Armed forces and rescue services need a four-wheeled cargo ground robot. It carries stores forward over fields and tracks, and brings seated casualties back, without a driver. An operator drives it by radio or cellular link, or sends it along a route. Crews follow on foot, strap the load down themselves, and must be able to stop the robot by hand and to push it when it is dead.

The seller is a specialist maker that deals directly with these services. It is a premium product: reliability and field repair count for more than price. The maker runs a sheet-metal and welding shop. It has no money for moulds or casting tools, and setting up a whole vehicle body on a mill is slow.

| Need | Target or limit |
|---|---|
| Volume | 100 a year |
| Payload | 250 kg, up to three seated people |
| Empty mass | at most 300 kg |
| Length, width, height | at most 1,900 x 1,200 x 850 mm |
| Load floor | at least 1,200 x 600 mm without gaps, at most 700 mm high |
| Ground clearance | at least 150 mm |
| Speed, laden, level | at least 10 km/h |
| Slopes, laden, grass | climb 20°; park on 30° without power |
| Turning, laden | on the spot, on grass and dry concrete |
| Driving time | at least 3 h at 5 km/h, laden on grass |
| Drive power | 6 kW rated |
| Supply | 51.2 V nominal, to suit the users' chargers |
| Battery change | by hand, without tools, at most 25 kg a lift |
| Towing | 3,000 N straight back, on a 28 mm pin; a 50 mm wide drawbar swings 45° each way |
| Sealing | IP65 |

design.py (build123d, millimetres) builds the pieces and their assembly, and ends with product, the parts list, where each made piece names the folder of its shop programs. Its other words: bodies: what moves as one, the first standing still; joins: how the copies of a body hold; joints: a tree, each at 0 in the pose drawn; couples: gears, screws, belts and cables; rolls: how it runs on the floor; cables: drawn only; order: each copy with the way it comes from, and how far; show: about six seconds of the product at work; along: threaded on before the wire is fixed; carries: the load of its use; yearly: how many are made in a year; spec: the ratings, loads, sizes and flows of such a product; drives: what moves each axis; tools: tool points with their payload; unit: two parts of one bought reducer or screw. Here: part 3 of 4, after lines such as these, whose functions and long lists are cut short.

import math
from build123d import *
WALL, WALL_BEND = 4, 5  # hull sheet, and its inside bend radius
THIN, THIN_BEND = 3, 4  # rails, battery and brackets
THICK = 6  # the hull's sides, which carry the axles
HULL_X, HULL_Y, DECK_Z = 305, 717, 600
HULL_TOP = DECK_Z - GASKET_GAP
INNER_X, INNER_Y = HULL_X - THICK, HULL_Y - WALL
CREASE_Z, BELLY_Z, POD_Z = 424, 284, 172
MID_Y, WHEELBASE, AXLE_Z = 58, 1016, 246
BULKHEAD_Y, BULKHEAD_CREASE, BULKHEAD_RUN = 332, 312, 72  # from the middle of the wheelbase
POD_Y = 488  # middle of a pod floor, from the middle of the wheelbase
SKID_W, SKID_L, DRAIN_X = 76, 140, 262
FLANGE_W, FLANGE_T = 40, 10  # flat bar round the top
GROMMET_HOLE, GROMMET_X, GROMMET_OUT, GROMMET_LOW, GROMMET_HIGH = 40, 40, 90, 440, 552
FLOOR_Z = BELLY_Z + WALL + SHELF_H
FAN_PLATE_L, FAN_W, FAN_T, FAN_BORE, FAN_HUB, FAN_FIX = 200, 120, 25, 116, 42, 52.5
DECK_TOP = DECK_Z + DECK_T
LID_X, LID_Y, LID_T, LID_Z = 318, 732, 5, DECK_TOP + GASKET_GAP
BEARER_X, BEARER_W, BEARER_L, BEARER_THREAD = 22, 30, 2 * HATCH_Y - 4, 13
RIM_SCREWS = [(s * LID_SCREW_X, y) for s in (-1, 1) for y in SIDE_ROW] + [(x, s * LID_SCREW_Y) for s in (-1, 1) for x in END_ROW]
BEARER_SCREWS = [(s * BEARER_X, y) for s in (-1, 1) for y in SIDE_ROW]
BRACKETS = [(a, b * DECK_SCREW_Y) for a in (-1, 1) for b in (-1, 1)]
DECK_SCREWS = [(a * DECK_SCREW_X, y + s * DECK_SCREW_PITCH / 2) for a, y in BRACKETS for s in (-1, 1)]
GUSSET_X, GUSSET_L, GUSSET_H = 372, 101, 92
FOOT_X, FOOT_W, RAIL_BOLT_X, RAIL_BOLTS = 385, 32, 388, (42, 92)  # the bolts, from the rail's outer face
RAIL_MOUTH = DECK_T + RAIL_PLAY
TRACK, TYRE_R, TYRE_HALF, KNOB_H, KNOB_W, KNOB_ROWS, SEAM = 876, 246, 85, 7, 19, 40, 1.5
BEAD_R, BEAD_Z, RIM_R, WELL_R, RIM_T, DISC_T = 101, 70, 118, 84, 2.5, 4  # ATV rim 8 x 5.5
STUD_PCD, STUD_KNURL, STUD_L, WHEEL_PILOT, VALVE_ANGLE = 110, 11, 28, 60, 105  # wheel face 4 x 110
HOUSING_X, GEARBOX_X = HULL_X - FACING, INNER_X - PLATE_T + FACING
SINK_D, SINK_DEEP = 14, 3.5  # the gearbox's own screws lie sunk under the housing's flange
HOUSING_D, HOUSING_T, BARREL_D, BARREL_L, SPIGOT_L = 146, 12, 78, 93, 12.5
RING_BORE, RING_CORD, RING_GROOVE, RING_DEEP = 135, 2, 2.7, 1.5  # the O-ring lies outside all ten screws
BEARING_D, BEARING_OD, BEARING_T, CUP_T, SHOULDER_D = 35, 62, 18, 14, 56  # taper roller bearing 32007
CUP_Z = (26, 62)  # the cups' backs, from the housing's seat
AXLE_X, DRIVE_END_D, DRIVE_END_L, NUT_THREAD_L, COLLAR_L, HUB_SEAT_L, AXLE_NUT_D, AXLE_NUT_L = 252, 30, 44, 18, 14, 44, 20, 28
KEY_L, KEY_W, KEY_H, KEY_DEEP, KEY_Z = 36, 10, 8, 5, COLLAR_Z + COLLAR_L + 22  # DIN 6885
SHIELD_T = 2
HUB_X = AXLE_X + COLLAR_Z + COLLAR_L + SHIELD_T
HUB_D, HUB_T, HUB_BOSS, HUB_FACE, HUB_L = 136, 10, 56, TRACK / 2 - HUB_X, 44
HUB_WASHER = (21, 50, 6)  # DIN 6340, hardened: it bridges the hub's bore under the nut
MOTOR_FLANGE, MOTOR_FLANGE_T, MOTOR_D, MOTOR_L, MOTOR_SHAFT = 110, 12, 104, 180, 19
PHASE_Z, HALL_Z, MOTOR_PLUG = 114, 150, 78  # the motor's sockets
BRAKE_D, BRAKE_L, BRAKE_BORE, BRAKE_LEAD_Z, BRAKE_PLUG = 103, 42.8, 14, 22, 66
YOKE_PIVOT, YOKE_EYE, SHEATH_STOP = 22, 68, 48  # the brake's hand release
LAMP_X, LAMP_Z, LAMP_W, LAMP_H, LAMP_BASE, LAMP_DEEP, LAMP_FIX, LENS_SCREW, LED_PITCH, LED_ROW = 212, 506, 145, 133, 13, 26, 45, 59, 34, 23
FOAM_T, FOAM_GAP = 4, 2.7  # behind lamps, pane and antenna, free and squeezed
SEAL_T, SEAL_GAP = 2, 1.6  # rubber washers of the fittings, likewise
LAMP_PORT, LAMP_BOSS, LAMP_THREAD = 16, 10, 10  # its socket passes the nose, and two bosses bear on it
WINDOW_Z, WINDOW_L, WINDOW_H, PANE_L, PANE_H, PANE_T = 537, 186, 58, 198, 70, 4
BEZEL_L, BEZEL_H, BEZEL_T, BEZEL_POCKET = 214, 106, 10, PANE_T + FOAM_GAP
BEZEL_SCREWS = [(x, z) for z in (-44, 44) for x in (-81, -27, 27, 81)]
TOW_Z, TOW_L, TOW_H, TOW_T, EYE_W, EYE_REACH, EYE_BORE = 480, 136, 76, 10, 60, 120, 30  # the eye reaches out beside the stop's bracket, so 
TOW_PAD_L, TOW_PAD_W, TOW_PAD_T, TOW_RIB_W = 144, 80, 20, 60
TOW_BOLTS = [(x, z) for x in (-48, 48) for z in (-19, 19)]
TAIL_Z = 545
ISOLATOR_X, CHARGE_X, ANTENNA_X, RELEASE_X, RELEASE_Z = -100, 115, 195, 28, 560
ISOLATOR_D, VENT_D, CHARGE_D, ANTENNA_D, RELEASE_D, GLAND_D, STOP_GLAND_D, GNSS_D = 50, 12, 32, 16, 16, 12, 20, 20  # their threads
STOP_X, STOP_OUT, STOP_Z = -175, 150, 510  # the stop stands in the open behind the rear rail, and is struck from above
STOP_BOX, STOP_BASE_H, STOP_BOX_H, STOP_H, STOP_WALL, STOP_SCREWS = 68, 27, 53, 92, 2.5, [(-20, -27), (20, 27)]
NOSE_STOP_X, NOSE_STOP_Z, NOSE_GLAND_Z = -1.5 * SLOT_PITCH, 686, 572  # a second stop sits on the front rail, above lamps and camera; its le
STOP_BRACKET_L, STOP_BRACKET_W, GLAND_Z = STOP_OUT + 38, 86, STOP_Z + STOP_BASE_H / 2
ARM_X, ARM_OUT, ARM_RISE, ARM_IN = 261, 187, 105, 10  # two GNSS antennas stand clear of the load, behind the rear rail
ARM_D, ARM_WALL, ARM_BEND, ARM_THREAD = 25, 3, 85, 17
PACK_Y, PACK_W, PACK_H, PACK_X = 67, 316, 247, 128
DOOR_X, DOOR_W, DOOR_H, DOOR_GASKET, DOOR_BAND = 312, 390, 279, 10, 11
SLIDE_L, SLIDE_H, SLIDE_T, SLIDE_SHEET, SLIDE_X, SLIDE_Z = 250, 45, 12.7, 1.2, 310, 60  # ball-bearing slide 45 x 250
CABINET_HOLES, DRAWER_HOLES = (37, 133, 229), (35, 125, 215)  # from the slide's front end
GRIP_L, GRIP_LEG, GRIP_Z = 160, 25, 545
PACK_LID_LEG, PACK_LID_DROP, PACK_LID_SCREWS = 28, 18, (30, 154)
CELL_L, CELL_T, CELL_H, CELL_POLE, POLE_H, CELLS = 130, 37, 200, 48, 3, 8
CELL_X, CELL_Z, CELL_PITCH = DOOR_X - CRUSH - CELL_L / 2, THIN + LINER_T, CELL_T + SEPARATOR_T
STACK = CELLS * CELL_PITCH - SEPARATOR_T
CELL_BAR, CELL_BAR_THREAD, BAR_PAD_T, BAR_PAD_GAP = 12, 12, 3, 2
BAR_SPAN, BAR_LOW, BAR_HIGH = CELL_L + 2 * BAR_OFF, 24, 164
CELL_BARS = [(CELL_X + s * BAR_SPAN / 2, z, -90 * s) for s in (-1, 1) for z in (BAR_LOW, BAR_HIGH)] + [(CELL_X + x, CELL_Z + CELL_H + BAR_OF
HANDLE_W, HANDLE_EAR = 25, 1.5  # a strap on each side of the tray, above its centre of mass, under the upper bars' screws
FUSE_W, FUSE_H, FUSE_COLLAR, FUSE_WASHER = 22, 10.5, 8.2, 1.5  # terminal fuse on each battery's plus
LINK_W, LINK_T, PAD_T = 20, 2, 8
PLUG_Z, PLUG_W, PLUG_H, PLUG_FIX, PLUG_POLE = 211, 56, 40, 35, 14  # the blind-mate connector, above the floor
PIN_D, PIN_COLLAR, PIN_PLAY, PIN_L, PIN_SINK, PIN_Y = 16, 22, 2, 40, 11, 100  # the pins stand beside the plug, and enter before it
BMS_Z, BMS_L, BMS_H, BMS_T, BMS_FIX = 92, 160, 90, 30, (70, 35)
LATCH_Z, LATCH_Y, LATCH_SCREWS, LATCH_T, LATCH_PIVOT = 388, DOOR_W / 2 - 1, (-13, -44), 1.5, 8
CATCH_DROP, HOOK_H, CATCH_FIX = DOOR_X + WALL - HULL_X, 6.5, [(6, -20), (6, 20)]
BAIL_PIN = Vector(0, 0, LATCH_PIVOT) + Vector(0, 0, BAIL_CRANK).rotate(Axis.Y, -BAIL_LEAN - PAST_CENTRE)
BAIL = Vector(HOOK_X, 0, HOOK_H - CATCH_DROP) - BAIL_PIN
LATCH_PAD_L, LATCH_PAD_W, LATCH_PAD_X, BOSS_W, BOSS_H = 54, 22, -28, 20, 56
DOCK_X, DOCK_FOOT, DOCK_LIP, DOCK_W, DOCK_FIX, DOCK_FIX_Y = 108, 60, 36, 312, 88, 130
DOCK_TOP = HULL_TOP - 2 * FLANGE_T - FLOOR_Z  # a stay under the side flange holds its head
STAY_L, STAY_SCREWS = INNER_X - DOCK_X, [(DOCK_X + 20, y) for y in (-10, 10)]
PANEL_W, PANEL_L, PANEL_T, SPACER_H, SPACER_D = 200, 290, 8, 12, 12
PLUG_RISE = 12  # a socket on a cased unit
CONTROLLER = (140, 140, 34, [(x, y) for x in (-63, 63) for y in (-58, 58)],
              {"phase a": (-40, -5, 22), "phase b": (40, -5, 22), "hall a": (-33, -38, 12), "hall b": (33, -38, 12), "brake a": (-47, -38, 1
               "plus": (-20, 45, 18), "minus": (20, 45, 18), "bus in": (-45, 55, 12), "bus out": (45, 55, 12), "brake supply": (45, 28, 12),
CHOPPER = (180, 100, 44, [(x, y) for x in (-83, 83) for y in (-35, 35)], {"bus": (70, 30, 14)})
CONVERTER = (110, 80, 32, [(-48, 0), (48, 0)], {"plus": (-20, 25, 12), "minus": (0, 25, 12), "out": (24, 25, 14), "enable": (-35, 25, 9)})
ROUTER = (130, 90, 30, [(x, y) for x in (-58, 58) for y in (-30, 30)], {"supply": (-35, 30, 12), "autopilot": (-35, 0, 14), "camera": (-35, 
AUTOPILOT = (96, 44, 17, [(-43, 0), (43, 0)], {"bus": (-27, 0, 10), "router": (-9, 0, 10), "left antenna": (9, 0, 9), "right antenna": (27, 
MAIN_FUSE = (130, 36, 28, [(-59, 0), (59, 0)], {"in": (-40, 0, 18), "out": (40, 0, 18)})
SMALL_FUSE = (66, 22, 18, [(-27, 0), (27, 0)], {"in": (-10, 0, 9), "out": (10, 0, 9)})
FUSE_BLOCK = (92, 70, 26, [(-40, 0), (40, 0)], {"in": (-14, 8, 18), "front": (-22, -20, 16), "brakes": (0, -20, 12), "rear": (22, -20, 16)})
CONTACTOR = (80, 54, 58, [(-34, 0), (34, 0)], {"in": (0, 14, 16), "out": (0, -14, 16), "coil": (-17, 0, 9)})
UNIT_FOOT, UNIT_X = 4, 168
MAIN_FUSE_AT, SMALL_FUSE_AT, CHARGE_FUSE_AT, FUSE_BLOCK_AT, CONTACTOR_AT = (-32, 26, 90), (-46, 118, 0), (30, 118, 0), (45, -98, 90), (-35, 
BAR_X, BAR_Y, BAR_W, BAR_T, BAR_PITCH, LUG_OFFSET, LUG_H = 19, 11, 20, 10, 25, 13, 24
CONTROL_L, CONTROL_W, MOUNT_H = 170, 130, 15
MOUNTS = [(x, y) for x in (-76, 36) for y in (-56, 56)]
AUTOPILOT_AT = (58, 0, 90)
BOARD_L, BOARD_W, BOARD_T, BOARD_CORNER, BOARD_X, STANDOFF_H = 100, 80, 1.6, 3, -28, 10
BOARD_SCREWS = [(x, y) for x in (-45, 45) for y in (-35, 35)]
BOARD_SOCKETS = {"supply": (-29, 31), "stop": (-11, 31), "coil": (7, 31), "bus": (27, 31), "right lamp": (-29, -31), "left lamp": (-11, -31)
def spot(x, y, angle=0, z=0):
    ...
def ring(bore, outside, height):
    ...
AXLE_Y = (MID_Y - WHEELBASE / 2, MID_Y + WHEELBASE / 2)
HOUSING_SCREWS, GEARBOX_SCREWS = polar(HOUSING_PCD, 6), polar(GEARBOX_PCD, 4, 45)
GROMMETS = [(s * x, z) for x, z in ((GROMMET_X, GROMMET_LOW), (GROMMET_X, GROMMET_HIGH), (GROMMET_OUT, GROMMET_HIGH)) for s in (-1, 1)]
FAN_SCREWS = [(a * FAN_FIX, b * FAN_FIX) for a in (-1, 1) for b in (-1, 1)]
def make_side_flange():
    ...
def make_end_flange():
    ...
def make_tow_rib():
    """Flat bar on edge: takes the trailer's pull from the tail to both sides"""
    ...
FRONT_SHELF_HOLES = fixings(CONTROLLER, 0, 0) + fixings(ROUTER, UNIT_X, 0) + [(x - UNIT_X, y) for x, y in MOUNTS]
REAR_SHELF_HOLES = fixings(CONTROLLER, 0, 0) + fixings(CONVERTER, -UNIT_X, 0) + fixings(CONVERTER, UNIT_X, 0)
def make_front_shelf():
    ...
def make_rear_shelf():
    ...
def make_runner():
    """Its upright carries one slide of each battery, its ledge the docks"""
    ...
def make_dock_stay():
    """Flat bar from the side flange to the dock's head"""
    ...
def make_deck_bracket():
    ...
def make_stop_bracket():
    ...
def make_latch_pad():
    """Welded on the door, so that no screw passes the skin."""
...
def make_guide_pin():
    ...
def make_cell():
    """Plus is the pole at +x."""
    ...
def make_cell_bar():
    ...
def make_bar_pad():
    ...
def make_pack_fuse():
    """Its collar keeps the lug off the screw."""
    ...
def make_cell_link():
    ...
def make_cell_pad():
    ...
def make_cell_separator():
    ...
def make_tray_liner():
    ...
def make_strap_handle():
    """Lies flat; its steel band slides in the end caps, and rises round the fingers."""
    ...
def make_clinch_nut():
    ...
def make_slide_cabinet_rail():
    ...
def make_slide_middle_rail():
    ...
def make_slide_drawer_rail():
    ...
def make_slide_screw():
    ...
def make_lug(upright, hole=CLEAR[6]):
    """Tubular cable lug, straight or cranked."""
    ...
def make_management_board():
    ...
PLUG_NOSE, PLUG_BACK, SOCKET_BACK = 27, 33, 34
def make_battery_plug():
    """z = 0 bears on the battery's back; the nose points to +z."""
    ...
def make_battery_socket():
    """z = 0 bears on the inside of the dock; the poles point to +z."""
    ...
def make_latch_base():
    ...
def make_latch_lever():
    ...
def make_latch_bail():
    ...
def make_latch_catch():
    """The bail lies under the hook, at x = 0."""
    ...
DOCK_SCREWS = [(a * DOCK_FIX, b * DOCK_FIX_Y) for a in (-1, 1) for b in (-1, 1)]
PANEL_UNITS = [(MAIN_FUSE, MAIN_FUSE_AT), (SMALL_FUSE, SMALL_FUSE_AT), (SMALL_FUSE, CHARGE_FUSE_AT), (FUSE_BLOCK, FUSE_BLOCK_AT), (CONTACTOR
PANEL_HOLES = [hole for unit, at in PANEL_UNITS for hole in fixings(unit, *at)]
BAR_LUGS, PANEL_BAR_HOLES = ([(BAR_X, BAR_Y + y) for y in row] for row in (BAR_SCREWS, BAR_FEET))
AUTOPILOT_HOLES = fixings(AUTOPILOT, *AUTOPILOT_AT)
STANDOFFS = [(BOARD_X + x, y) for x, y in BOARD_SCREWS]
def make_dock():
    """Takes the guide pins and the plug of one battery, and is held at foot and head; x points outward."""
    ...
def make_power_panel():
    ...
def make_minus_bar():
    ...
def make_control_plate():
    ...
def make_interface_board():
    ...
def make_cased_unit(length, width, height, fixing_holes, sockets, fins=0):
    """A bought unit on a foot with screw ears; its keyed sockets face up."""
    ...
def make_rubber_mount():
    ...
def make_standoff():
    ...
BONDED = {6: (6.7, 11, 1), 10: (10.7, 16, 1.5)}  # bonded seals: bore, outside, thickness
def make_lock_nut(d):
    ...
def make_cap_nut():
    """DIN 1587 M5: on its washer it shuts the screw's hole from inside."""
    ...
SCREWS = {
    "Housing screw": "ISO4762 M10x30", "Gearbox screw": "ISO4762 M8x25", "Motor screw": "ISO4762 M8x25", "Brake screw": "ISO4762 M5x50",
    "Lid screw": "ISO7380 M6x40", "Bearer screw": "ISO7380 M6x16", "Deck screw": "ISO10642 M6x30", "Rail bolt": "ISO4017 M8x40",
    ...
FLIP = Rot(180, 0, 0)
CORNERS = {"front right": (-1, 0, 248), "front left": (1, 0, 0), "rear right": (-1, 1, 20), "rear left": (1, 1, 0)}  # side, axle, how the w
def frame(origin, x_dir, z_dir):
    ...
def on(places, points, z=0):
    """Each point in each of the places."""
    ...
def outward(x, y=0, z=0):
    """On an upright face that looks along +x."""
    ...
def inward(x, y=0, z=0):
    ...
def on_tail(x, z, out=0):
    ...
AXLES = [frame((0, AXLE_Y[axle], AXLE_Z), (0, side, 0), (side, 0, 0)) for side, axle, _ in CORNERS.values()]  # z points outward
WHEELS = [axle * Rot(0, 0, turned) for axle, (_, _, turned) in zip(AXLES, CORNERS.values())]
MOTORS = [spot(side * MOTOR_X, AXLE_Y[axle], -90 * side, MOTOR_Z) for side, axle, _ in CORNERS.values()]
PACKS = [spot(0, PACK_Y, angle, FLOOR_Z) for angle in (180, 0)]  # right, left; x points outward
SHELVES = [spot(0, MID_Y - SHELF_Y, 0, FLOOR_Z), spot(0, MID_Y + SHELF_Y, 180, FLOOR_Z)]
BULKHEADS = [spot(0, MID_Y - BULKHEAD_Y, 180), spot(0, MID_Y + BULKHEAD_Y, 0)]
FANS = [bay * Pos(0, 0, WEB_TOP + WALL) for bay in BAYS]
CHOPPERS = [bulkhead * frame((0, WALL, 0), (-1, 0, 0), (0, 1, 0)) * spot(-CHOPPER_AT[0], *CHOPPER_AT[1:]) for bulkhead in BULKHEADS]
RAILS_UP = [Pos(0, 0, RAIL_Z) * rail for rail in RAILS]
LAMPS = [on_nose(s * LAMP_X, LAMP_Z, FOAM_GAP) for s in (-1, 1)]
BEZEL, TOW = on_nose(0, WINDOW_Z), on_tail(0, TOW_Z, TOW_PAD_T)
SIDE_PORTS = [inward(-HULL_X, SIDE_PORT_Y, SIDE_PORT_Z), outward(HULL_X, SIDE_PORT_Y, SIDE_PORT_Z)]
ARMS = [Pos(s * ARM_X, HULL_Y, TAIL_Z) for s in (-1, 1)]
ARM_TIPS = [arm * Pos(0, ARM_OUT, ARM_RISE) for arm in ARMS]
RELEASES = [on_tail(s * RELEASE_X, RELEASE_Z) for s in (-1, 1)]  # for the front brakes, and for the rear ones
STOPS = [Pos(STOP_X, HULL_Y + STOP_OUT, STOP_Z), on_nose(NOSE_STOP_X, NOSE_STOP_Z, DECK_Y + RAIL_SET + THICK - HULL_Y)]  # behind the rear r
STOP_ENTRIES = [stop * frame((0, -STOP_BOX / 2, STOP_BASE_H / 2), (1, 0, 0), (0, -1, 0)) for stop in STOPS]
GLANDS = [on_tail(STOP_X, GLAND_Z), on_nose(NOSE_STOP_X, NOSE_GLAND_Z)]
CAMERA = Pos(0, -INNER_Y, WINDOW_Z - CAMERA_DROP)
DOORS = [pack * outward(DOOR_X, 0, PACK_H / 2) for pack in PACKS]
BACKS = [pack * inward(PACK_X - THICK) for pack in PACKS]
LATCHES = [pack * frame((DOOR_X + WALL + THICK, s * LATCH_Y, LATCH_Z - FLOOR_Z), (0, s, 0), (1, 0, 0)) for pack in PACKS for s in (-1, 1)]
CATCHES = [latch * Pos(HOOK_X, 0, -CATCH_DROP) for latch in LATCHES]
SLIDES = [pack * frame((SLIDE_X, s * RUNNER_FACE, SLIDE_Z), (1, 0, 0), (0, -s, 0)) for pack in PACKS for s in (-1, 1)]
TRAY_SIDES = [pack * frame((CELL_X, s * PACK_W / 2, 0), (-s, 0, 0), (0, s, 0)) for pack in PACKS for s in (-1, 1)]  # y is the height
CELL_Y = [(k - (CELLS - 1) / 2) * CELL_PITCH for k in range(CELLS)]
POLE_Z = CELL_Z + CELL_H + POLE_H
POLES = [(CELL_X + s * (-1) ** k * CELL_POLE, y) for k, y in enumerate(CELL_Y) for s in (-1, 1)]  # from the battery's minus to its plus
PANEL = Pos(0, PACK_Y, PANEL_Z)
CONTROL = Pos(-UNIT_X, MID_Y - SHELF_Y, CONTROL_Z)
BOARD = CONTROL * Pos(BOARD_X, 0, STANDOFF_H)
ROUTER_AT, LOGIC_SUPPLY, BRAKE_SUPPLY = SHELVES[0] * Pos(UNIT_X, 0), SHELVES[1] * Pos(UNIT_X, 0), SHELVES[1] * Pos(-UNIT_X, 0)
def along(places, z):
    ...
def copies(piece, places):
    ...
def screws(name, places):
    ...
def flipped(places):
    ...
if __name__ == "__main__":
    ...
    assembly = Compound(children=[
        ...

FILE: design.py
        *copies(make_drain_plug(), [Pos(side * DRAIN_X, MID_Y + (2 * axle - 1) * POD_Y, POD_Z - THICK) for side, axle, _ in CORNERS.values()]),  # Drain plug
        *copies(make_side_flange(), [spot(s * (INNER_X - FLANGE_W / 2), 0, -90 * s, HULL_TOP - FLANGE_T) for s in (-1, 1)]),  # Side flange
        *copies(make_end_flange(), [spot(0, s * (INNER_Y - FLANGE_W / 2), 90 - 90 * s, HULL_TOP - FLANGE_T) for s in (-1, 1)]),  # End flange
        Pos(0, INNER_Y - TOW_RIB_W / 2, TOW_Z - FLANGE_T / 2) * make_tow_rib(),  # Tow rib-1
        SHELVES[0] * make_front_shelf(),  # Front shelf-1
        SHELVES[1] * make_rear_shelf(),  # Rear shelf-1
        *copies(make_runner(), PACKS),  # Runner
        *copies(make_dock_stay(), on(PACKS, [(DOCK_X + STAY_L / 2, 0)], DOCK_TOP)),  # Dock stay
        *copies(make_deck_bracket(), [spot(side * HULL_X, y, 90 - 90 * side, DECK_Z) for side, y in BRACKETS]),  # Deck bracket
        *copies(make_door_boss(), on(CATCHES, [(CATCH_FIX[0][0], 0)], -THICK)),  # Door boss
        *copies(make_grommet(), on([bulkhead * Plane.XZ.location for bulkhead in BULKHEADS], GROMMETS, -WALL)),  # Grommet

        *copies(make_bearing_housing(), along(AXLES, HOUSING_X)),  # Bearing housing
        *copies(make_o_ring(), along(AXLES, HOUSING_X + RING_DEEP / 2)),  # Housing O-ring
        *copies(make_bearing_cup(), flipped(along(AXLES, HOUSING_X + CUP_Z[0])) + along(AXLES, HOUSING_X + CUP_Z[1])),  # Bearing cup
        *copies(make_bearing_cone(), flipped(along(WHEELS, HOUSING_X + CUP_Z[0])) + along(WHEELS, HOUSING_X + CUP_Z[1])),  # Bearing cone
        *copies(make_shaft_seal(), flipped(along(AXLES, HOUSING_X + BARREL_L - 1))),  # Shaft seal
        *copies(make_stub_axle(), along(WHEELS, AXLE_X)),  # Stub axle
        *copies(make_ring_nut(), flipped(along(WHEELS, HOUSING_X + CUP_Z[0] - BEARING_T))),  # Ring nut
        *copies(make_hub_key(), [wheel * frame((0, BEARING_D / 2 - KEY_DEEP, AXLE_X + KEY_Z), (0, 0, 1), (0, 1, 0)) for wheel in WHEELS]),  # Hub key
        *copies(make_mud_shield(), along(WHEELS, HUB_X - SHIELD_T)),  # Mud shield
        *copies(make_hub(), along(WHEELS, HUB_X)),  # Hub
        *copies(make_wheel_stud(), on(WHEELS, STUDS, TRACK / 2 - HUB_T)),  # Wheel stud
        *copies(ring(*HUB_WASHER), along(WHEELS, HUB_X + HUB_L)),  # Hub washer
        *copies(make_lock_nut(AXLE_NUT_D), along(WHEELS, HUB_X + HUB_L + HUB_WASHER[2])),  # Hub nut
        *copies(make_rim(), along(WHEELS, TRACK / 2)),  # Rim
        *copies(make_tyre(), along(WHEELS, TRACK / 2)),  # Tyre
        *copies(make_valve(), [wheel * VALVE for wheel in along(WHEELS, TRACK / 2)]),  # Valve
        *copies(make_wheel_nut(), on(WHEELS, STUDS, TRACK / 2 + DISC_T)),  # Wheel nut
        *copies(ring(*BONDED[10]), on(AXLES, HOUSING_SCREWS, HOUSING_X + HOUSING_T)),  # Housing screw seal
        *screws("Housing screw", on(AXLES, HOUSING_SCREWS, HOUSING_X + HOUSING_T + BONDED[10][2])),  # Housing screw
        *screws("Gearbox screw", on(AXLES, GEARBOX_SCREWS, INNER_X - SINK_DEEP)),  # Gearbox screw
        *copies(make_gearbox_case(), along(AXLES, GEARBOX_X)),  # Gearbox case
        *copies(make_gearbox_output(), along(WHEELS, GEARBOX_X)),  # Gearbox output
        *copies(make_gearbox_input(), MOTORS),  # Gearbox input
        *copies(make_motor_stator(), MOTORS),  # Motor stator
        *copies(make_motor_rotor(), MOTORS),  # Motor rotor
        *screws("Motor screw", on(MOTORS, MOTOR_SCREWS, MOTOR_FLANGE_T)),  # Motor screw
        *copies(make_brake_body(), along(MOTORS, MOTOR_L)),  # Brake body
        *copies(make_brake_disc(), along(MOTORS, MOTOR_L)),  # Brake disc
        *copies(make_brake_yoke(), along(MOTORS, MOTOR_L)),  # Brake yoke
        *screws("Brake screw", on(MOTORS, BRAKE_SCREWS, MOTOR_L + BRAKE_L)),  # Brake screw
        *copies(make_fan_frame(), FANS),  # Fan frame
        *copies(make_fan_rotor(), FANS),  # Fan rotor
        *screws("Fan screw", on(FANS, FAN_SCREWS, FAN_T)),  # Fan screw
        *copies(make_cased_unit(*CHOPPER, fins=13), CHOPPERS),  # Brake chopper
        *screws("Chopper screw", on(CHOPPERS, CHOPPER[3], UNIT_FOOT)),  # Chopper screw

        *copies(make_lamp_gasket(), along(LAMPS, -FOAM_GAP)),  # Lamp gasket
        *copies(make_lamp_body(), LAMPS),  # Lamp body
        *copies(make_lamp_optic(False), along(LAMPS, LAMP_BASE)),  # Amber LED optic
        *copies(make_lamp_optic(True), [lamp * Rot(0, 0, 180) for lamp in along(LAMPS, LAMP_BASE)]),  # White LED optic
        *copies(make_lamp_lens(), along(LAMPS, LAMP_BASE)),  # Lamp lens
        *screws("Lens screw", on(LAMPS, LENS_SCREWS, LAMP_DEEP - 2)),  # Lens screw
        *screws("Lamp screw", flipped(on(LAMPS, LAMP_FIXINGS, -FOAM_GAP - WALL))),  # Lamp screw
        BEZEL * make_window_gasket(),  # Window gasket-1
        BEZEL * Pos(0, 0, BEZEL_POCKET - PANE_T) * make_window(),  # Window-1
        BEZEL * make_bezel(),  # Bezel-1
        *screws("Bezel screw", on([BEZEL], BEZEL_SCREWS, BEZEL_T)),  # Bezel screw
        *copies(ring(5.3, 10, 1), flipped(on([BEZEL], BEZEL_SCREWS, -WALL))),  # Bezel nut seal
        *copies(make_cap_nut(), flipped(on([BEZEL], BEZEL_SCREWS, -WALL - 1))),  # Bezel nut
        CAMERA * make_camera_bracket(),  # Camera bracket-1
        CAMERA * make_camera(),  # Camera-1
        *screws("Camera screw", flipped(on([CAMERA], CAMERA_SCREWS, -THIN))),  # Camera screw

        TOW * make_tow_base(),  # Tow base-1
        Pos(0, HULL_Y + TOW_PAD_T + TOW_T, TOW_Z - TOW_T / 2) * make_tow_eye(),  # Tow eye-1
        TOW * Pos(0, 0, -TOW_PAD_T) * make_tow_pad(),  # Tow pad-1
        *screws("Tow bolt", on([TOW], TOW_BOLTS, TOW_T)),  # Tow bolt
        spot(STOP_X, HULL_Y, 90, STOP_Z) * make_stop_bracket(),  # Stop bracket-1
        STOPS[1] * Pos(0, 0, -THICK) * make_stop_pad(),  # Stop pad-1
        *copies(make_stop_box(), STOPS),  # Stop box
        *copies(make_stop_box_lid(), STOPS),  # Stop box lid
        *copies(make_stop_button(), STOPS),  # Stop button
        *copies(make_stop_contacts(), STOPS),  # Stop contacts
        *screws("Stop screw", on(STOPS, STOP_SCREWS, STOP_WALL)),  # Stop screw
        *copies(make_fitting_seal(STOP_GLAND_D), STOP_ENTRIES),  # Stop gland seal

        *copies(make_cable_gland(STOP_GLAND_D), along(STOP_ENTRIES, SEAL_GAP)),  # Stop gland
        *copies(make_cable_gland(GLAND_D), along(GLANDS, SEAL_GAP)),  # Cable gland
        *copies(make_panel_nut(GLAND_D), flipped(along(GLANDS, -WALL))),  # Cable gland nut
        *copies(make_fitting_seal(GLAND_D), GLANDS),  # Cable gland seal
        *copies(make_release_handle(), along(RELEASES, SEAL_GAP)),  # Release handle
        *copies(make_panel_nut(RELEASE_D), flipped(along(RELEASES, -WALL))),  # Release nut
        *copies(make_fitting_seal(RELEASE_D), RELEASES),  # Release seal
        on_tail(ISOLATOR_X, TAIL_Z, SEAL_GAP) * make_isolator(),  # Isolator switch-1
        on_tail(ISOLATOR_X, TAIL_Z, -WALL) * FLIP * make_panel_nut(ISOLATOR_D),  # Isolator nut-1
        on_tail(ISOLATOR_X, TAIL_Z) * make_fitting_seal(ISOLATOR_D),  # Isolator seal-1
        *copies(make_fitting_seal(VENT_D), SIDE_PORTS),  # Side seal
        *copies(make_vent(), along(SIDE_PORTS, SEAL_GAP)),  # Vent
        *copies(make_antenna_arm(), ARMS),  # Antenna arm
        *copies(make_arm_bush(), [on_tail(s * ARM_X, TAIL_Z, -ARM_IN) for s in (-1, 1)]),  # Arm bush
        *copies(make_gnss_antenna(), along(ARM_TIPS, SEAL_GAP)),  # GNSS antenna
        *copies(make_fitting_seal(GNSS_D), ARM_TIPS),  # GNSS antenna seal
        on_tail(CHARGE_X, TAIL_Z, SEAL_GAP) * make_charge_socket(),  # Charge socket-1
        on_tail(CHARGE_X, TAIL_Z, -WALL) * FLIP * make_panel_nut(CHARGE_D),  # Charge socket nut-1
        on_tail(CHARGE_X, TAIL_Z) * make_fitting_seal(CHARGE_D),  # Charge socket seal-1
        on_tail(ANTENNA_X, TAIL_Z, FOAM_GAP) * make_antenna(),  # Antenna-1
        on_tail(ANTENNA_X, TAIL_Z, -WALL) * FLIP * make_panel_nut(ANTENNA_D),  # Antenna nut-1
        on_tail(ANTENNA_X, TAIL_Z) * make_antenna_seal(),  # Antenna seal-1

        *copies(make_dock(), PACKS),  # Dock
        *copies(make_battery_socket(), [pack * inward(DOCK_X - WALL, 0, PLUG_Z) for pack in PACKS]),  # Battery socket
        *screws("Socket screw", on([pack * outward(DOCK_X) for pack in PACKS], PLUG_HOLES)),  # Socket screw
        *copies(ring(5.3, 10, 1), on(PACKS, STAY_SCREWS, DOCK_TOP + FLANGE_T)),  # Stay washer
        *screws("Stay screw", on(PACKS, STAY_SCREWS, DOCK_TOP + FLANGE_T + 1)),  # Stay screw
        *copies(ring(4.3, SPACER_D, SPACER_H), on([PANEL], DOCK_SCREWS, -PANEL_T - SPACER_H)),  # Panel spacer
        PANEL * Pos(0, 0, -PANEL_T) * make_power_panel(),  # Power panel-1
        *screws("Dock screw", on([PANEL], DOCK_SCREWS)),  # Dock screw
        PANEL * spot(*MAIN_FUSE_AT) * make_cased_unit(*MAIN_FUSE),  # Main fuse-1
        PANEL * spot(*SMALL_FUSE_AT) * make_cased_unit(*SMALL_FUSE),  # Logic fuse-1
        PANEL * spot(*CHARGE_FUSE_AT) * make_cased_unit(*SMALL_FUSE),  # Charge fuse-1
        PANEL * spot(*FUSE_BLOCK_AT) * make_cased_unit(*FUSE_BLOCK),  # Fuse block-1
        PANEL * spot(*CONTACTOR_AT) * make_cased_unit(*CONTACTOR),  # Contactor-1
        *screws("Panel screw", on([PANEL], PANEL_HOLES, UNIT_FOOT)),  # Panel screw
        PANEL * Pos(BAR_X, BAR_Y) * make_minus_bar(),  # Minus bar-1
        *copies(make_lug(True), on([PANEL], BAR_LUGS, BAR_T)),  # Bar lug
        *screws("Bar screw", on([PANEL], BAR_LUGS, BAR_T + LINK_T)),  # Bar screw
        *screws("Bar foot screw", flipped(on([PANEL], PANEL_BAR_HOLES, -PANEL_T))),  # Bar foot screw
        *copies(make_cased_unit(*CONTROLLER, fins=5), SHELVES),  # Motor controller
        LOGIC_SUPPLY * make_cased_unit(*CONVERTER, fins=9),  # Logic converter-1
        BRAKE_SUPPLY * make_cased_unit(*CONVERTER, fins=9),  # Brake converter-1
        ROUTER_AT * make_cased_unit(*ROUTER),  # Router-1
        *screws("Shelf screw", on(SHELVES[:1], FRONT_SHELF_HOLES[:-4], UNIT_FOOT) + on(SHELVES[1:], REAR_SHELF_HOLES, UNIT_FOOT)),  # Shelf screw
        *copies(make_rubber_mount(), on([CONTROL], MOUNTS, -WALL - MOUNT_H)),  # Rubber mount
        CONTROL * Pos(0, 0, -WALL) * make_control_plate(),  # Control plate-1
        *copies(make_lock_nut(4), on([CONTROL], MOUNTS)),  # Mount nut
        CONTROL * spot(*AUTOPILOT_AT) * make_cased_unit(*AUTOPILOT),  # Autopilot-1
        *screws("Autopilot screw", on([CONTROL], AUTOPILOT_HOLES, UNIT_FOOT)),  # Autopilot screw
        *copies(make_standoff(), on([CONTROL], STANDOFFS)),  # Standoff
        BOARD * make_interface_board(),  # Interface board-1
        *screws("Board screw", on([BOARD], BOARD_SCREWS, BOARD_T)),  # Board screw

        *copies(make_slide_cabinet_rail(), SLIDES),  # Slide cabinet rail
        *copies(make_slide_middle_rail(), SLIDES),  # Slide middle rail
        *copies(make_slide_drawer_rail(), SLIDES),  # Slide drawer rail
        *copies(make_slide_screw(), on(SLIDES, [(-x, 0) for x in CABINET_HOLES], SLIDE_SHEET)),  # Runner screw
        *copies(make_slide_screw(), flipped(on(SLIDES, [(-x, 0) for x in DRAWER_HOLES[:2]], SLIDE_T - SLIDE_SHEET))),  # Slide screw
        *copies(make_clinch_nut(), on(SLIDES, [(-x, 0) for x in DRAWER_HOLES[:2]], SLIDE_T + THIN)),  # Slide nut
        *copies(make_battery_tray(), on(PACKS, [(PACK_X, 0)])),  # Battery tray
        *copies(make_battery_back(), along(BACKS, -THICK)),  # Battery back
        *copies(make_battery_door(), DOORS),  # Battery door
        *copies(make_door_grip(), [pack * outward(DOOR_X + WALL + GRIP_LEG, 0, GRIP_Z - FLOOR_Z + GRIP_LEG / 2) * FLIP for pack in PACKS]),  # Door grip
        *copies(make_latch_pad(), on(LATCHES, [(LATCH_PAD_X, 0)], -THICK)),  # Latch pad
        *copies(make_door_gasket(), along(DOORS, -DOOR_GASKET)),  # Door gasket
        *copies(make_guide_pin(), on(BACKS, PIN_HOLES)),  # Guide pin
        *screws("Pin screw", on(BACKS, PIN_HOLES, PIN_L - PIN_SINK)),  # Pin screw
        *copies(make_battery_plug(), on(BACKS, [(0, PLUG_Z)])),  # Battery plug
        *screws("Plug screw", on(BACKS, PLUG_HOLES, 4)),  # Plug screw
        *copies(make_management_board(), [pack * outward(PACK_X, 0, BMS_Z) for pack in PACKS]),  # Management board
        *screws("Management screw", on(BACKS, [(x, BMS_Z + y) for x, y in BMS_HOLES])),  # Management screw
        *copies(make_tray_liner(), on(PACKS, [(CELL_X, 0)], THIN)),  # Tray liner
        *copies(make_cell_pad(), on(TRAY_SIDES, [(0, CELL_Z + CELL_H / 2)], (STACK - PACK_W) / 2)),  # Cell pad
        *copies(make_cell_separator(), [pack * frame((CELL_X, y + CELL_T / 2, CELL_Z + CELL_H / 2), (-1, 0, 0), (0, 1, 0)) for pack in PACKS for y in CELL_Y[:-1]]),  # Cell separator
        *copies(make_cell(), [pack * spot(CELL_X, y, 180 * k, CELL_Z) for pack in PACKS for k, y in enumerate(CELL_Y)]),  # Cell
        *copies(make_cell_bar(), [pack * Pos(x, 0, z) for pack in PACKS for x, z, _ in CELL_BARS]),  # Cell bar
        *copies(make_bar_pad(), [pack * Location((x, 0, z), (0, turn, 0)) * spot(0, 0, 90, CELL_BAR / 2) for pack in PACKS for x, z, turn in CELL_BARS]),  # Bar pad
        *copies(make_strap_handle(), on(TRAY_SIDES, [(0, BAR_HIGH)])),  # Strap handle
        *screws("Cell bar screw", [side * Pos(x - CELL_X, z, HANDLE_EAR * (z == BAR_HIGH)) for side in TRAY_SIDES for x, z, _ in CELL_BARS]),  # Cell bar screw
        *copies(make_cell_link(), on(PACKS, [(CELL_X + (-1) ** k * CELL_POLE, y + CELL_PITCH / 2) for k, y in enumerate(CELL_Y[:-1])], POLE_Z)),  # Cell link
        *copies(make_lug(False), [pack * spot(*POLES[0], 135, POLE_Z) for pack in PACKS]),  # Cell lug
        *screws("Cell screw", on(PACKS, POLES[:-1], POLE_Z + LINK_T)),  # Cell screw
        *copies(make_pack_fuse(), on(PACKS, POLES[-1:], POLE_Z)),  # Pack fuse
        *copies(make_lug(False, 8.4), [pack * spot(*POLES[-1], -135, POLE_Z + FUSE_H) for pack in PACKS]),  # Fuse lug
        *copies(ring(6.4, 14, FUSE_WASHER), on(PACKS, POLES[-1:], POLE_Z + FUSE_H + LINK_T)),  # Fuse washer
        *screws("Fuse screw", on(PACKS, POLES[-1:], POLE_Z + FUSE_H + LINK_T + FUSE_WASHER)),  # Fuse screw
        *copies(make_battery_lid(), on(PACKS, [(PACK_X, 0)], PACK_H)),  # Battery lid
        *screws("Battery lid screw", [pack * frame((PACK_X + x, s * PACK_W / 2, PACK_H - PACK_LID_DROP), (1, 0, 0), (0, s, 0)) for pack in PACKS for s in (-1, 1) for x in PACK_LID_SCREWS]),  # Battery lid screw
        *copies(make_latch_catch(), CATCHES),  # Latch catch
        *screws("Catch screw", on(CATCHES, CATCH_FIX, LATCH_T)),  # Catch screw
        *copies(make_latch_base(), LATCHES),  # Latch base
        *copies(make_latch_lever(), LATCHES),  # Latch lever
        *copies(make_latch_bail(), [latch * frame(BAIL_PIN, BAIL, BAIL.cross(Vector(0, 1, 0))) for latch in LATCHES]),  # Latch bail
        *screws("Latch screw", on(LATCHES, [(x, 0) for x in LATCH_SCREWS], LATCH_T)),  # Latch screw

        Pos(0, 0, HULL_TOP) * make_deck_gasket(),  # Deck gasket-1
        Pos(0, 0, DECK_Z) * make_deck(),  # Deck-1
        *screws("Deck screw", on([Pos()], DECK_SCREWS, DECK_TOP)),  # Deck screw
        *copies(make_lock_nut(6), flipped(on([Pos()], DECK_SCREWS, DECK_Z - WALL))),  # Deck nut
        *copies(make_lid_sleeve(), on([Pos()], RIM_SCREWS, HULL_TOP)),  # Lid sleeve
        *copies(make_lid_bearer(), [Pos(s * BEARER_X, 0, LID_Z) for s in (-1, 1)]),  # Lid bearer
        Pos(0, 0, DECK_TOP) * make_lid_gasket(),  # Lid gasket-1
        Pos(0, 0, LID_Z) * make_lid(),  # Lid-1
        *copies(ring(*BONDED[6]), on([Pos()], RIM_SCREWS + BEARER_SCREWS, LID_Z + LID_T)),  # Lid screw seal
        *screws("Lid screw", on([Pos()], RIM_SCREWS, LID_Z + LID_T + BONDED[6][2])),  # Lid screw
        *screws("Bearer screw", on([Pos()], BEARER_SCREWS, LID_Z + LID_T + BONDED[6][2])),  # Bearer screw
        *copies(make_rail(), RAILS_UP),  # Rail
        *copies(make_gusset_foot(), [rail * spot(s * FOOT_X, THIN + GUSSET_L / 2, 90, THIN + RAIL_MOUTH + THICK / 2) * Rot(90 + 90 * s, 0, 0) * Pos(0, 0, -THICK / 2) for rail in RAILS_UP for s in (-1, 1)]),  # Gusset foot
        *copies(make_gusset(), [rail * outward(s * GUSSET_X - THIN / 2, THIN, THIN + RAIL_MOUTH + THICK) for rail in RAILS_UP for s in (-1, 1)]),  # Gusset
        *copies(make_rail_sleeve(), on(RAILS_UP, [(s * RAIL_BOLT_X, RAIL_BOLTS[0]) for s in (-1, 1)], THIN)),  # Rail sleeve
        *screws("Rail bolt", on(RAILS_UP, [(s * RAIL_BOLT_X, y) for y in RAIL_BOLTS for s in (-1, 1)], THIN + RAIL_MOUTH + THICK)),  # Rail bolt
        *copies(ring(8.4, 24, 2), on([Pos()], GUSSET_BOLTS, DECK_Z - 2)),  # Rail washer
        *copies(make_lock_nut(8), flipped(on(RAILS_UP, [(s * RAIL_BOLT_X, RAIL_BOLTS[0]) for s in (-1, 1)]) + on([Pos()], GUSSET_BOLTS, DECK_Z - 2))),  # Rail nut
    ])


# ================================================================ wiring
def route(diameter, finish, *corners, radius=None):
    """A cable along straight runs, bent round each corner at the radius, or at a little over three diameters."""
    points = [Vector(p) for p in corners]
    ways = [(b - a).normalized() for a, b in zip(points, points[1:])]
    through = [(points[0], ways[0])]
    for corner, before, after in zip(points[1:], ways, ways[1:]):
        lead = (radius or 3.2 * diameter) * math.tan(math.radians(before.get_angle(after)) / 2)
        through += [(corner - before * lead, before), (corner + after * lead, after)]
    through.append((points[-1], ways[-1]))
    return {"d": diameter, "finish": finish + " rubber", "through": [["hull", [round(v, 1) for v in p], [round(v, 3) for v in way]] for p, way in through]}


def socket(place, unit, name):
    return (place * Pos(*unit[4][name][:2], unit[2] + PLUG_RISE)).position


def over(start, height, *rest):
    """Corners of a cable that rises from one upright socket, runs level through the (x, y) given, and drops into another."""
    *between, end = rest
    return [start, (start.X, start.Y, height), *[(x, y, height) for x, y in between], (end.X, end.Y, height), end]


def up(start, height):
    return [start, (start.X, start.Y, height)]


def drive_cables(side, axle, motor):
    """Phases, Hall sensors with the thermistor, and brake of one corner."""
    way, y = 2 * axle - 1, AXLE_Y[axle]
    wall, channel = MID_Y + way * BULKHEAD_Y, "ab"[side * way < 0]
    phase, hall, brake = (socket(SHELVES[axle], CONTROLLER, f"{name} {channel}") for name in ("phase", "hall", "brake"))
    ends = [(motor * Pos(0, -reach, z)).position for reach, z in ((MOTOR_PLUG, PHASE_Z), (MOTOR_PLUG, HALL_Z), (BRAKE_PLUG, MOTOR_L + BRAKE_LEAD_Z))]
    low = GROMMET_LOW - 8
    return [route(15, "orange", *up(phase, ends[0].Z), (phase.X, y, ends[0].Z), ends[0]),
            route(6, "grey", *up(hall, low), (hall.X, wall + way * 25, low), (side * 20, wall + way * 60, low), (side * 20, wall + way * 120, ends[1].Z), (side * 20, y, ends[1].Z), ends[1]),
            route(5, "black", *up(brake, low), (brake.X, wall + way * 25, low), (side * 72, wall + way * 65, low), (side * 72, wall + way * 120, ends[2].Z), (side * 72, y, ends[2].Z), ends[2]),
            release_cable(side, axle, motor)]


def release_cable(side, axle, motor):
    """A Bowden cable from a handle on the tail to the yoke of one brake."""
    start = (RELEASES[axle] * Pos(-3 * side, 0, SEAL_GAP - RELEASE_DEEP)).position
    end = (motor * Pos(0, -SHEATH_STOP, MOTOR_L + YOKE_EYE)).position
    lane, high = side * (GROMMET_OUT - 4), GROMMET_HIGH + 8
    forward = [(lane, MID_Y + run, z) for run, z in ((BULKHEAD_Y + 40, high), (BULKHEAD_Y - 15, high), (BULKHEAD_Y - 65, end.Z), (65 - BULKHEAD_Y, end.Z), (15 - BULKHEAD_Y, high), (-BULKHEAD_Y - 40, high))]
    forward += [(lane, end.Y + 70, end.Z), (lane, end.Y, end.Z)]
    return route(5, "grey", start, start - Vector(0, 15, 0), *(forward if axle == 0 else [(start.X, end.Y, end.Z)]), end, radius=45)


def bay_cables(axle):
    """From a controller to the chopper and the fan of its motor bay."""
    chopper, fan = (socket(SHELVES[axle], CONTROLLER, name) for name in ("chopper", "fan"))
    end, low, high = socket(CHOPPERS[axle], CHOPPER, "bus"), GROMMET_LOW - 13, GROMMET_HIGH - 7
    wall, inlet = (lambda *p: (BULKHEADS[axle] * Pos(*p)).position), (FANS[axle] * Pos(GROMMET_X, -FAN_W / 2, 6)).position
    return [route(9, "black", *up(chopper, high), wall(GROMMET_OUT + 4, -45, high), wall(GROMMET_OUT + 4, 95, high), wall(abs(end.X), 95, high), end),
            route(4, "black", *up(fan, low), wall(GROMMET_X, 25, low), wall(GROMMET_X, 70, inlet.Z), inlet)]


def battery_cables(pack):
    """Plus goes through the fuse to the plug, minus through the management board; then its bus."""
    x, z, top, pole = PACK_X + 18, POLE_Z + 6, BMS_Z + BMS_H / 2, CELL_X - CELL_POLE
    lug = LUG_H / math.sqrt(2)
    runs = [(9, "red", (pole - lug, CELL_Y[-1] - lug, z + FUSE_H), (x, CELL_Y[-1] - pole + x, z + FUSE_H), (x, PLUG_W / 2, z + FUSE_H)),
            (9, "black", (pole - lug, CELL_Y[0] + lug, z), (x, CELL_Y[0] + pole - x, z), (x, -48, z), (x, -48, top)),
            (9, "black", (x, -PLUG_POLE, top), (x, -PLUG_POLE, PLUG_Z - PLUG_H / 2)),
            (4, "grey", (x, PLUG_POLE, top), (x, PLUG_POLE, PLUG_Z - PLUG_H / 2)),
            (3, "white", (x, CELL_Y[5], top), (x, CELL_Y[5], z - 14), (x + 20, CELL_Y[5], z + 20), (pole, CELL_Y[5], z + 20), (pole, CELL_Y[5], z + 2))]
    return [route(d, finish, *[(pack * Pos(*p)).position for p in corners]) for d, finish, *corners in runs]


def interlock_cables(stop_plug):
    """A two-core loop from the stop's plug on the board through the contacts of both release handles and of the charge socket."""
    front, rear = ((release * Pos(0, 0, SEAL_GAP) * Pos(*RELEASE_CONTACT)).position for release in RELEASES)
    charge = (on_tail(CHARGE_X, TAIL_Z, SEAL_GAP) * Pos(*CHARGE_CONTACT)).position
    aft, lane, high, low, turn = MID_Y + BULKHEAD_Y, -GROMMET_X - 20, GROMMET_HIGH - 12, TAIL_Z - 40, charge.Y - 30
    return [route(4, "yellow", *up(stop_plug, high), (lane, -110, high), (lane, aft - 100, high), (-GROMMET_X, aft - 40, high), (-GROMMET_X, aft + 35, high),
                  (front.X, aft + 80, high), (front.X, front.Y, high), front),
            route(4, "yellow", *over(front, low, rear)),
            route(4, "yellow", *up(rear, low), (charge.X - 40, turn, low), (charge.X, turn, low), (charge.X, turn, charge.Z), charge)]


def harness():
    fuse, small, charge, block, contactor = ({name: socket(PANEL * spot(*at), unit, name) for name in unit[4]} for unit, at in PANEL_UNITS)
    front, rear = ({name: socket(place, CONTROLLER, name) for name in CONTROLLER[4]} for place in SHELVES)
    logic, brakes = ({name: socket(place, CONVERTER, name) for name in CONVERTER[4]} for place in (LOGIC_SUPPLY, BRAKE_SUPPLY))
    router = {name: socket(ROUTER_AT, ROUTER, name) for name in ROUTER[4]}
    pilot = {name: socket(CONTROL * spot(*AUTOPILOT_AT), AUTOPILOT, name) for name in AUTOPILOT[4]}
    board = {name: (BOARD * Pos(x, y, BOARD_T + 2)).position for name, (x, y) in BOARD_SOCKETS.items()}
    bar = [(PANEL * Pos(x + LUG_OFFSET, y, BAR_T + LUG_H)).position for x, y in BAR_LUGS]
    pole, z, high = DOCK_X - WALL - SOCKET_BACK, FLOOR_Z + PLUG_Z, GROMMET_HIGH
    near, far, g = PACK_Y - PLUG_POLE, PACK_Y + PLUG_POLE, GROMMET_X
    fore, aft = MID_Y - BULKHEAD_Y, MID_Y + BULKHEAD_Y
    nose_stop = (STOPS[1] * Pos(0, -CONTACTS_W / 2, STOP_BASE_H / 2)).position

    def to_tail(x, height, end_x, deep):
        """From the rear bulkhead's upper grommet to a fitting on the tail."""
        return [(x, aft + 35, height), (end_x, aft + 140, TAIL_Z), (end_x, HULL_Y + SEAL_GAP - deep, TAIL_Z)]

    def round_motor(x, height, end_x, end_z, turn):
        """The same way, but between the rear motors, and then along the tail."""
        return [(x, aft + 35, height), (x, aft + 130, end_z), (x, turn, end_z), (end_x, turn, end_z)]

    def to_arm(x, height, tip, turn):
        end = (tip * Pos(0, 0, SEAL_GAP - NECK)).position
        lead = ARM_BEND * math.tan(math.pi / 8)  # two half bends follow the arm's
        return [*round_motor(x, height, end.X, TAIL_Z - 22, turn), (end.X, HULL_Y - 35, TAIL_Z), (end.X, end.Y - ARM_BEND + lead, TAIL_Z), (end.X, end.Y, TAIL_Z + ARM_BEND - lead), end]

    def to_nose(x, height, end_x, end_y, end_z):
        return [(x, fore + 22, height), (x, fore - 260, height), (end_x, fore - 330, end_z), (end_x, end_y, end_z)]

    return [
        route(11, "red", (pole, far, z), (-pole, far, z)),  # the two batteries in series
        route(11, "black", (pole, near, z), (bar[1].X, near, z), bar[1]),
        route(11, "red", (-pole, near, z), (fuse["in"].X, near, z), fuse["in"]),
        route(11, "red", *up(fuse["out"], high - 3), *to_tail(-g + 7, high - 3, ISOLATOR_X + POLE_X, ISOLATOR_DEEP)),
        route(11, "red", *up(contactor["in"], high - 3), (-g - 7, PACK_Y, high - 3), *to_tail(-g - 7, high - 3, ISOLATOR_X - POLE_X, ISOLATOR_DEEP)),
        route(11, "red", *over(contactor["out"], 445, block["in"])),
        route(8, "red", *over(block["front"], 450, front["plus"])),
        route(8, "black", *over(bar[0], 475, front["minus"])),
        route(8, "red", *over(block["rear"], 420, (78, 200), rear["plus"])),
        route(8, "black", *over(bar[4], 412, rear["minus"])),
        route(4, "red", *over(contactor["in"], 424, (-78, 20), (-78, 150), small["in"])),
        route(4, "red", *over(small["out"], 410, (-88, 250), logic["plus"])),
        route(4, "red", *over(block["brakes"], 440, (88, 0), (88, 250), brakes["plus"])),
        route(4, "black", *over(bar[2], 455, (70, 110), (70, 245), brakes["minus"])),
        route(4, "black", *over(bar[2], 430, (0, 110), (-70, 250), logic["minus"])),
        route(6, "black", *over(logic["out"], 455, (-96, 250), (-96, -120), board["supply"])),
        route(5, "black", *over(brakes["out"], 385, (80, 300), (0, 285), rear["brake supply"])),
        route(5, "black", *over(brakes["out"], 470, (96, 250), (96, -120), front["brake supply"])),
        route(4, "black", *over(board["coil"], 435, (-88, -112), contactor["coil"])),
        route(4, "yellow", *over(contactor["coil"], 463, (-66, 10), (-66, 262), (brakes["enable"].X, 262), brakes["enable"])),
        route(4, "violet", *over(board["bus"], 390, front["bus in"])),
        route(4, "violet", *over(front["bus out"], 408, (96, -110), (96, 230), rear["bus in"])),
        route(4, "violet", *up(rear["bus out"], 490), (-10, 180, 490), (10, 110, z - PLUG_POLE), (20, PACK_Y, z - PLUG_POLE), (pole, PACK_Y, z - PLUG_POLE)),
        route(4, "violet", (pole, PACK_Y, z - PLUG_POLE), (-pole, PACK_Y, z - PLUG_POLE)),
        route(4, "violet", *over(board["autopilot"], 385, pilot["bus"])),
        route(4, "black", *over(board["router"], 482, router["supply"])),
        route(5, "blue", *over(pilot["router"], 495, router["autopilot"])),
        route(5, "blue", *up(router["camera"], high - 7), *to_nose(g - 6, high - 7, 0, CAMERA_END - INNER_Y, WINDOW_Z)),
        route(5, "black", *up(board["right lamp"], high + 1), *to_nose(-g, high + 1, -LAMP_X, PLUG_RISE - FOAM_GAP - HULL_Y, LAMP_Z)),
        route(5, "black", *up(board["left lamp"], high + 8), (-60, fore + 60, high + 8), (g + 4, fore + 60, high + 8), *to_nose(g + 4, high + 8, LAMP_X, PLUG_RISE - FOAM_GAP - HULL_Y, LAMP_Z)[1:]),
        route(7, "yellow", *up(board["stop"], high + 10), (-g - 30, -110, high + 10), (-g, aft - 60, high + 10), (-g, aft + 35, high + 10), (-g, aft + 75, high + 10),
              *round_motor(-g, 0, STOP_X, GLAND_Z, HULL_Y - 65)[1:], (STOP_X, HULL_Y + STOP_OUT - CONTACTS_W / 2, GLAND_Z)),
        route(7, "yellow", *up(board["stop"], high + 17), (-110, -202, high + 17), (-g, -207, high + 17), *to_nose(-g, high + 11, NOSE_STOP_X, nose_stop.Y, NOSE_GLAND_Z), nose_stop),
        *interlock_cables(board["stop"]),
        route(6, "red", *over(fuse["out"], 396, charge["in"])),
        route(6, "red", *up(charge["out"], 480), (g - 5, 300, 520), (g - 5, aft - 40, high - 7), *to_tail(g - 5, high - 7, CHARGE_X - POLE_X / 2, NECK + PLUG_RISE)),
        route(6, "black", *up(bar[3], 500), (g + 18, 300, 520), (g + 5, aft - 30, high - 7), *to_tail(g + 5, high - 7, CHARGE_X + POLE_X / 2, NECK + PLUG_RISE)),
        route(5, "black", *up(router["antenna"], high + 7), (g + 40, -110, high + 7), (g + 5, aft - 60, high + 7),
              *round_motor(g + 5, high + 7, ANTENNA_X, TAIL_Z - 12, HULL_Y - 70), (ANTENNA_X, HULL_Y - 40, TAIL_Z), (ANTENNA_X, HULL_Y + FOAM_GAP - NECK, TAIL_Z)),
        route(4, "black", *up(pilot["left antenna"], high + 16), (g - 5, -90, high + 16), (g - 5, aft - 60, high + 7), *to_arm(g - 5, high + 7, ARM_TIPS[1], HULL_Y - 78)),
        route(4, "black", *up(pilot["right antenna"], high + 16), (-75, -90, high + 16), (-75, aft - 60, high - 6), (8 - GROMMET_OUT, aft - 30, high - 6), *to_arm(8 - GROMMET_OUT, high - 6, ARM_TIPS[0], HULL_Y - 78)),
        *bay_cables(0), *bay_cables(1),
        *[cable for (side, axle, _), motor in zip(CORNERS.values(), MOTORS) for cable in drive_cables(side, axle, motor)],
        *[cable for pack in PACKS for cable in battery_cables(pack)],
    ]


# ================================================================ the product
SHEET, BAR, FOAM = "aluminium 5052-H32", "aluminium 6061-T6", "foam"
GREEN, BLACK, DECK_GREY, LID_GREY = "#2c4a34 paint", "black paint", "#9aa89b paint", "#6c796f paint"
GEARBOX = "right-angle planetary gearbox 115, 32:1, 350 N m peak, hollow output with a greased gear spline, 18 teeth of module 1.5"
MOTOR = "brushless motor 48 V 1.5 kW, 4.8 N m at 3000 rpm, 4000 rpm at most, flange 110, Hall sensors and thermistor, steel rear shield"
BRAKE = "spring-applied holding brake 10 N m, 24 V 25 W, bore 14, 103 x 42.8, with hand release"
FAN = "axial fan 120 x 120 x 25, 24 V 3 W, 135 m3/h"
SLIDE = "ball-bearing drawer slide 45 x 250, full extension, 45 kg, with out-stop and release lever"
BEARING = "taper roller bearing 32007, 35 x 62 x 18"
WHEEL = "ATV wheel: tubeless knobby tyre AT20x7-8, 4 ply, 150 kg at 15 km/h, on steel rim 8 x 5.5, 4 x 110, with valve"
LAMP = "LED combination lamp 12 V 10 W, IP67, three amber and three white LEDs"
LATCH = "corner toggle latch 65 x 30, wire bail, safety catch, 1000 N"
STOP = "emergency stop station 68 x 68, 40 mm head, twist release, 2 NC, IP65"
X, Y, Z = (1, 0, 0), (0, 1, 0), (0, 0, 1)


def made(material, finish):
    return {"material": material, "finish": finish}

def bought(name, material, finish, grams, *threads):
    return {"bought": name, "material": material, "finish": finish, "grams": grams, **({"threads": list(threads)} if threads else {})}


def thread(male, d, pitch, start, end):
    return {"male": male, "d": d, "pitch": pitch, "from": list(start), "to": list(end)}


def tapped(d, pitch, points, start, end):
    return [thread(False, d, pitch, (x, y, start), (x, y, end)) for x, y in points]


def fitting(name, finish, grams, d):
    return bought(name, "PA6", finish, grams, thread(True, d, 1.5, (0, 0, -NECK), (0, 0, 0)))


FITTINGS = {"Isolator": ISOLATOR_D, "Charge socket": CHARGE_D, "Antenna": ANTENNA_D, "Cable gland": GLAND_D, "Release": RELEASE_D}


MADE = {
    **{name: made(SHEET, GREEN) for name in ("Belly", "Hull side", "Left hull side", "Nose", "Tail", "Bulkhead", "Front arch", "Rear arch", "Axle web", "Fan plate", "Skid plate", "Front shelf", "Rear shelf", "Runner",
                                              "Deck bracket", "Stop bracket", "Door boss", "Latch pad", "Camera bracket", "Antenna arm", "Battery tray", "Battery back", "Battery door", "Battery lid")},
    **{name: made(BAR, GREEN) for name in ("Drive plate", "Side flange", "End flange", "Dock stay", "Tow rib", "Tow pad", "Door grip")},
    **{name: made(SHEET, BLACK) for name in ("Rail", "Gusset", "Gusset foot", "Stop pad")},
    **{name: made(SHEET, "aluminium") for name in ("Dock", "Control plate")},
    **{name: made(FOAM, "black rubber") for name in ("Deck gasket", "Lid gasket", "Door gasket", "Window gasket", "Lamp gasket", "Antenna seal", "Cell pad", "Bar pad")},
    **{name: made("structural steel S355", BLACK) for name in ("Tow base", "Tow eye")},
    **{name: made("PC V0", "black plastic") for name in ("Cell separator", "Tray liner")},
    **{name: made("aluminium 6063-T6", "aluminium") for name in ("Lid bearer", "Lid sleeve", "Rail sleeve", "Cell bar")},
    "Lid": made(SHEET, LID_GREY), "Deck": made("plywood", DECK_GREY),
    "Bearing housing": made(BAR, BLACK), "Stub axle": made("alloy steel 42CrMo4", "ground steel"), "Hub": made("steel C45", "zinc steel"),
    "Mud shield": made("stainless steel 304", "stainless steel"), "Guide pin": made("stainless steel 303", "stainless steel"),
    "Bezel": made(BAR, BLACK), "Window": made("PC", "#3a423e plastic"),
    "Cell link": made("copper", "tin"), "Minus bar": made("copper", "tin"), "Power panel": made("phenolic laminate", "#7a4a26 plastic"), "Interface board": made("FR4", "green plastic"),
}
BLACK_SCREWS = ("Lid screw", "Bearer screw", "Deck screw", "Rail bolt", "Bezel screw", "Catch screw", "Latch screw")
BOUGHT = {
    **{name: {"bought": size, "finish": "blackened stainless steel" if name in BLACK_SCREWS else "zinc steel", "material": "stainless steel 304" if name in BLACK_SCREWS else "zinc steel"} for name, size in SCREWS.items()},
    "Bezel nut": {"bought": "DIN1587 M5"}, "Bezel nut seal": {"bought": "NYLON M5"}, "Mount nut": {"bought": "ISO10511 M4"}, "Stay washer": {"bought": "ISO7089 M5"}, "Slide nut": {"bought": "CLINCH M4"},
    "Deck nut": {"bought": "ISO7040 M6"}, "Rail nut": {"bought": "ISO7040 M8"}, "Housing O-ring": {"bought": f"ORING {RING_BORE}x{RING_CORD}"},
    **{f"{name} screw seal": bought(f"bonded seal M{d}, {' x '.join(map(str, BONDED[d]))}, nitrile", "steel and rubber", "blackened steel", grams)
       for name, d, grams in (("Lid", 6, 0.3), ("Housing", 10, 0.9))},
    "Rail washer": bought("large washer ISO7093 M8, 24 x 2", "zinc steel", "zinc steel", 6),
    "Hub washer": bought("heavy washer DIN6340 M20, 21 x 50 x 6, hardened to 350 HV", "zinc steel", "zinc steel", 76),
    "Hub nut": bought("low self-locking nut M20x1.5", "zinc steel", "zinc steel", 50, *tapped(AXLE_NUT_D, 1.5, [(0, 0)], 0, 16)),
    "Ring nut": bought("self-locking slotted ring nut M35x1.5", "zinc steel", "zinc steel", 60, *tapped(BEARING_D, 1.5, [(0, 0)], 0, RING_NUT_H)),
    "Wheel nut": bought("flange wheel nut M10x1.25", "zinc steel", "zinc steel", 12, *tapped(10, 1.25, [(0, 0)], 0, 10)),
    "Wheel stud": bought("knurled wheel stud M10x1.25 x 28", "zinc steel", "zinc steel", 24, thread(True, 10, 1.25, (0, 0, 9), (0, 0, STUD_L))),
    "Hub key": bought("parallel key DIN6885 A 10 x 8 x 36", "steel C45", "steel", 21),
    "Bearing cup": bought(BEARING, "bearing steel 100Cr6", "ground steel", 75), "Bearing cone": bought(BEARING, "bearing steel 100Cr6", "ground steel", 150),
    "Shaft seal": bought("rotary shaft seal 45 x 62 x 8, type AS, nbr", "rubber", "black rubber", 25),
    "Tyre": bought(WHEEL, "rubber NR", "#33332f rubber", 4800), "Rim": bought(WHEEL, "steel DC01", BLACK, 2900), "Valve": bought(WHEEL, "brass", "brass", 12),
    "Gearbox case": bought(GEARBOX, "steel", "grey paint", 5400, *tapped(8, 1.25, GEARBOX_SCREWS, 0, -GEARBOX_THREAD),
                           *[thread(False, 8, 1.25, ADAPTER.from_local_coords((x, y, 0)), ADAPTER.from_local_coords((x, y, -ADAPTER_T))) for x, y in MOTOR_SCREWS]),
    "Gearbox output": bought(GEARBOX, "steel", "steel", 1600), "Gearbox input": bought(GEARBOX, "steel", "steel", 500),
    "Motor stator": bought(MOTOR, "aluminium", BLACK, 4900, *tapped(5, 0.8, BRAKE_SCREWS, MOTOR_L, MOTOR_L - 11)), "Motor rotor": bought(MOTOR, "steel", "steel", 1900),
    "Brake body": bought(BRAKE, "mild steel S235", "zinc steel", 1356), "Brake disc": bought(BRAKE, "steel", "blackened steel", 144), "Brake yoke": bought(BRAKE, "mild steel S235", "zinc steel", 70),
    "Release handle": fitting("turn-to-lock pull handle M16, sealed, with two Bowden cables and an interlock contact, 1 NC, 30 V 3 A", "yellow plastic", 220, RELEASE_D),
    "Fan frame": bought(FAN, "PBT-GF30", "black plastic", 102), "Fan rotor": bought(FAN, "PBT-GF30", "dark grey plastic", 70),
    "Brake chopper": bought("brake chopper 57 V with its resistor, 2.2 ohm, 1.5 kW for a minute, 300 W without end, and thermal switch", "aluminium", "aluminium", 1100),
    "Drain plug": bought("taper screw plug DIN906 M10x1, stainless", "stainless steel 304", "stainless steel", 4, thread(True, 10, 1, (0, 0, 0), (0, 0, 8))),
    "Grommet": {**bought("rubber grommet for a 40 mm hole, 40 x 32, 4 mm panel", "rubber", "black rubber", 8), "flexible": True},
    "Arm bush": bought("push-in rubber cable bush for a 19 mm bore, 12 inside", "rubber", "black rubber", 3),
    "Lamp body": bought(LAMP, "aluminium", BLACK, 330, *tapped(5, 0.8, LAMP_FIXINGS, -FOAM_GAP, LAMP_THREAD), *tapped(4, 0.7, LENS_SCREWS, LAMP_BASE, LAMP_BASE - 8)),
    "Amber LED optic": bought(LAMP, "PC", "#ffa312 plastic", 35), "White LED optic": bought(LAMP, "PC", "white plastic", 35), "Lamp lens": bought(LAMP, "PC", "clear", 60),
    "Camera": bought("wide-angle IP camera, power over Ethernet, 3 W", "aluminium", BLACK, 160, *tapped(4, 0.7, CAMERA_SCREWS, 0, 8)),
    "Stop box": bought(STOP, "ABS", "grey plastic", 55, thread(False, STOP_GLAND_D, 1.5, (0, -STOP_BOX / 2, STOP_BASE_H / 2), (0, 8 - STOP_BOX / 2, STOP_BASE_H / 2))),
    "Stop box lid": bought(STOP, "ABS", "yellow plastic", 32), "Stop button": bought(STOP, "PA6", "red plastic", 24), "Stop contacts": bought(STOP, "PA6", "grey plastic", 28),
    "Isolator switch": fitting("battery isolator switch 60 V 275 A, IP67", "red plastic", 230, ISOLATOR_D),
    "Vent": fitting("membrane vent plug M12x1.5, IP67", "black plastic", 4, VENT_D),
    "Charge socket": fitting("charge socket 60 V 30 A with cap, IP67, and an interlock contact that its plug opens, 1 NC, 3 A", "black plastic", 70, CHARGE_D),
    "Antenna": fitting("panel antenna for LTE and radio, IP67", "black plastic", 160, ANTENNA_D),
    "GNSS antenna": fitting("helical GNSS antenna L1 and L2, 28 x 60, stud M20, IP67", "black plastic", 35, GNSS_D),
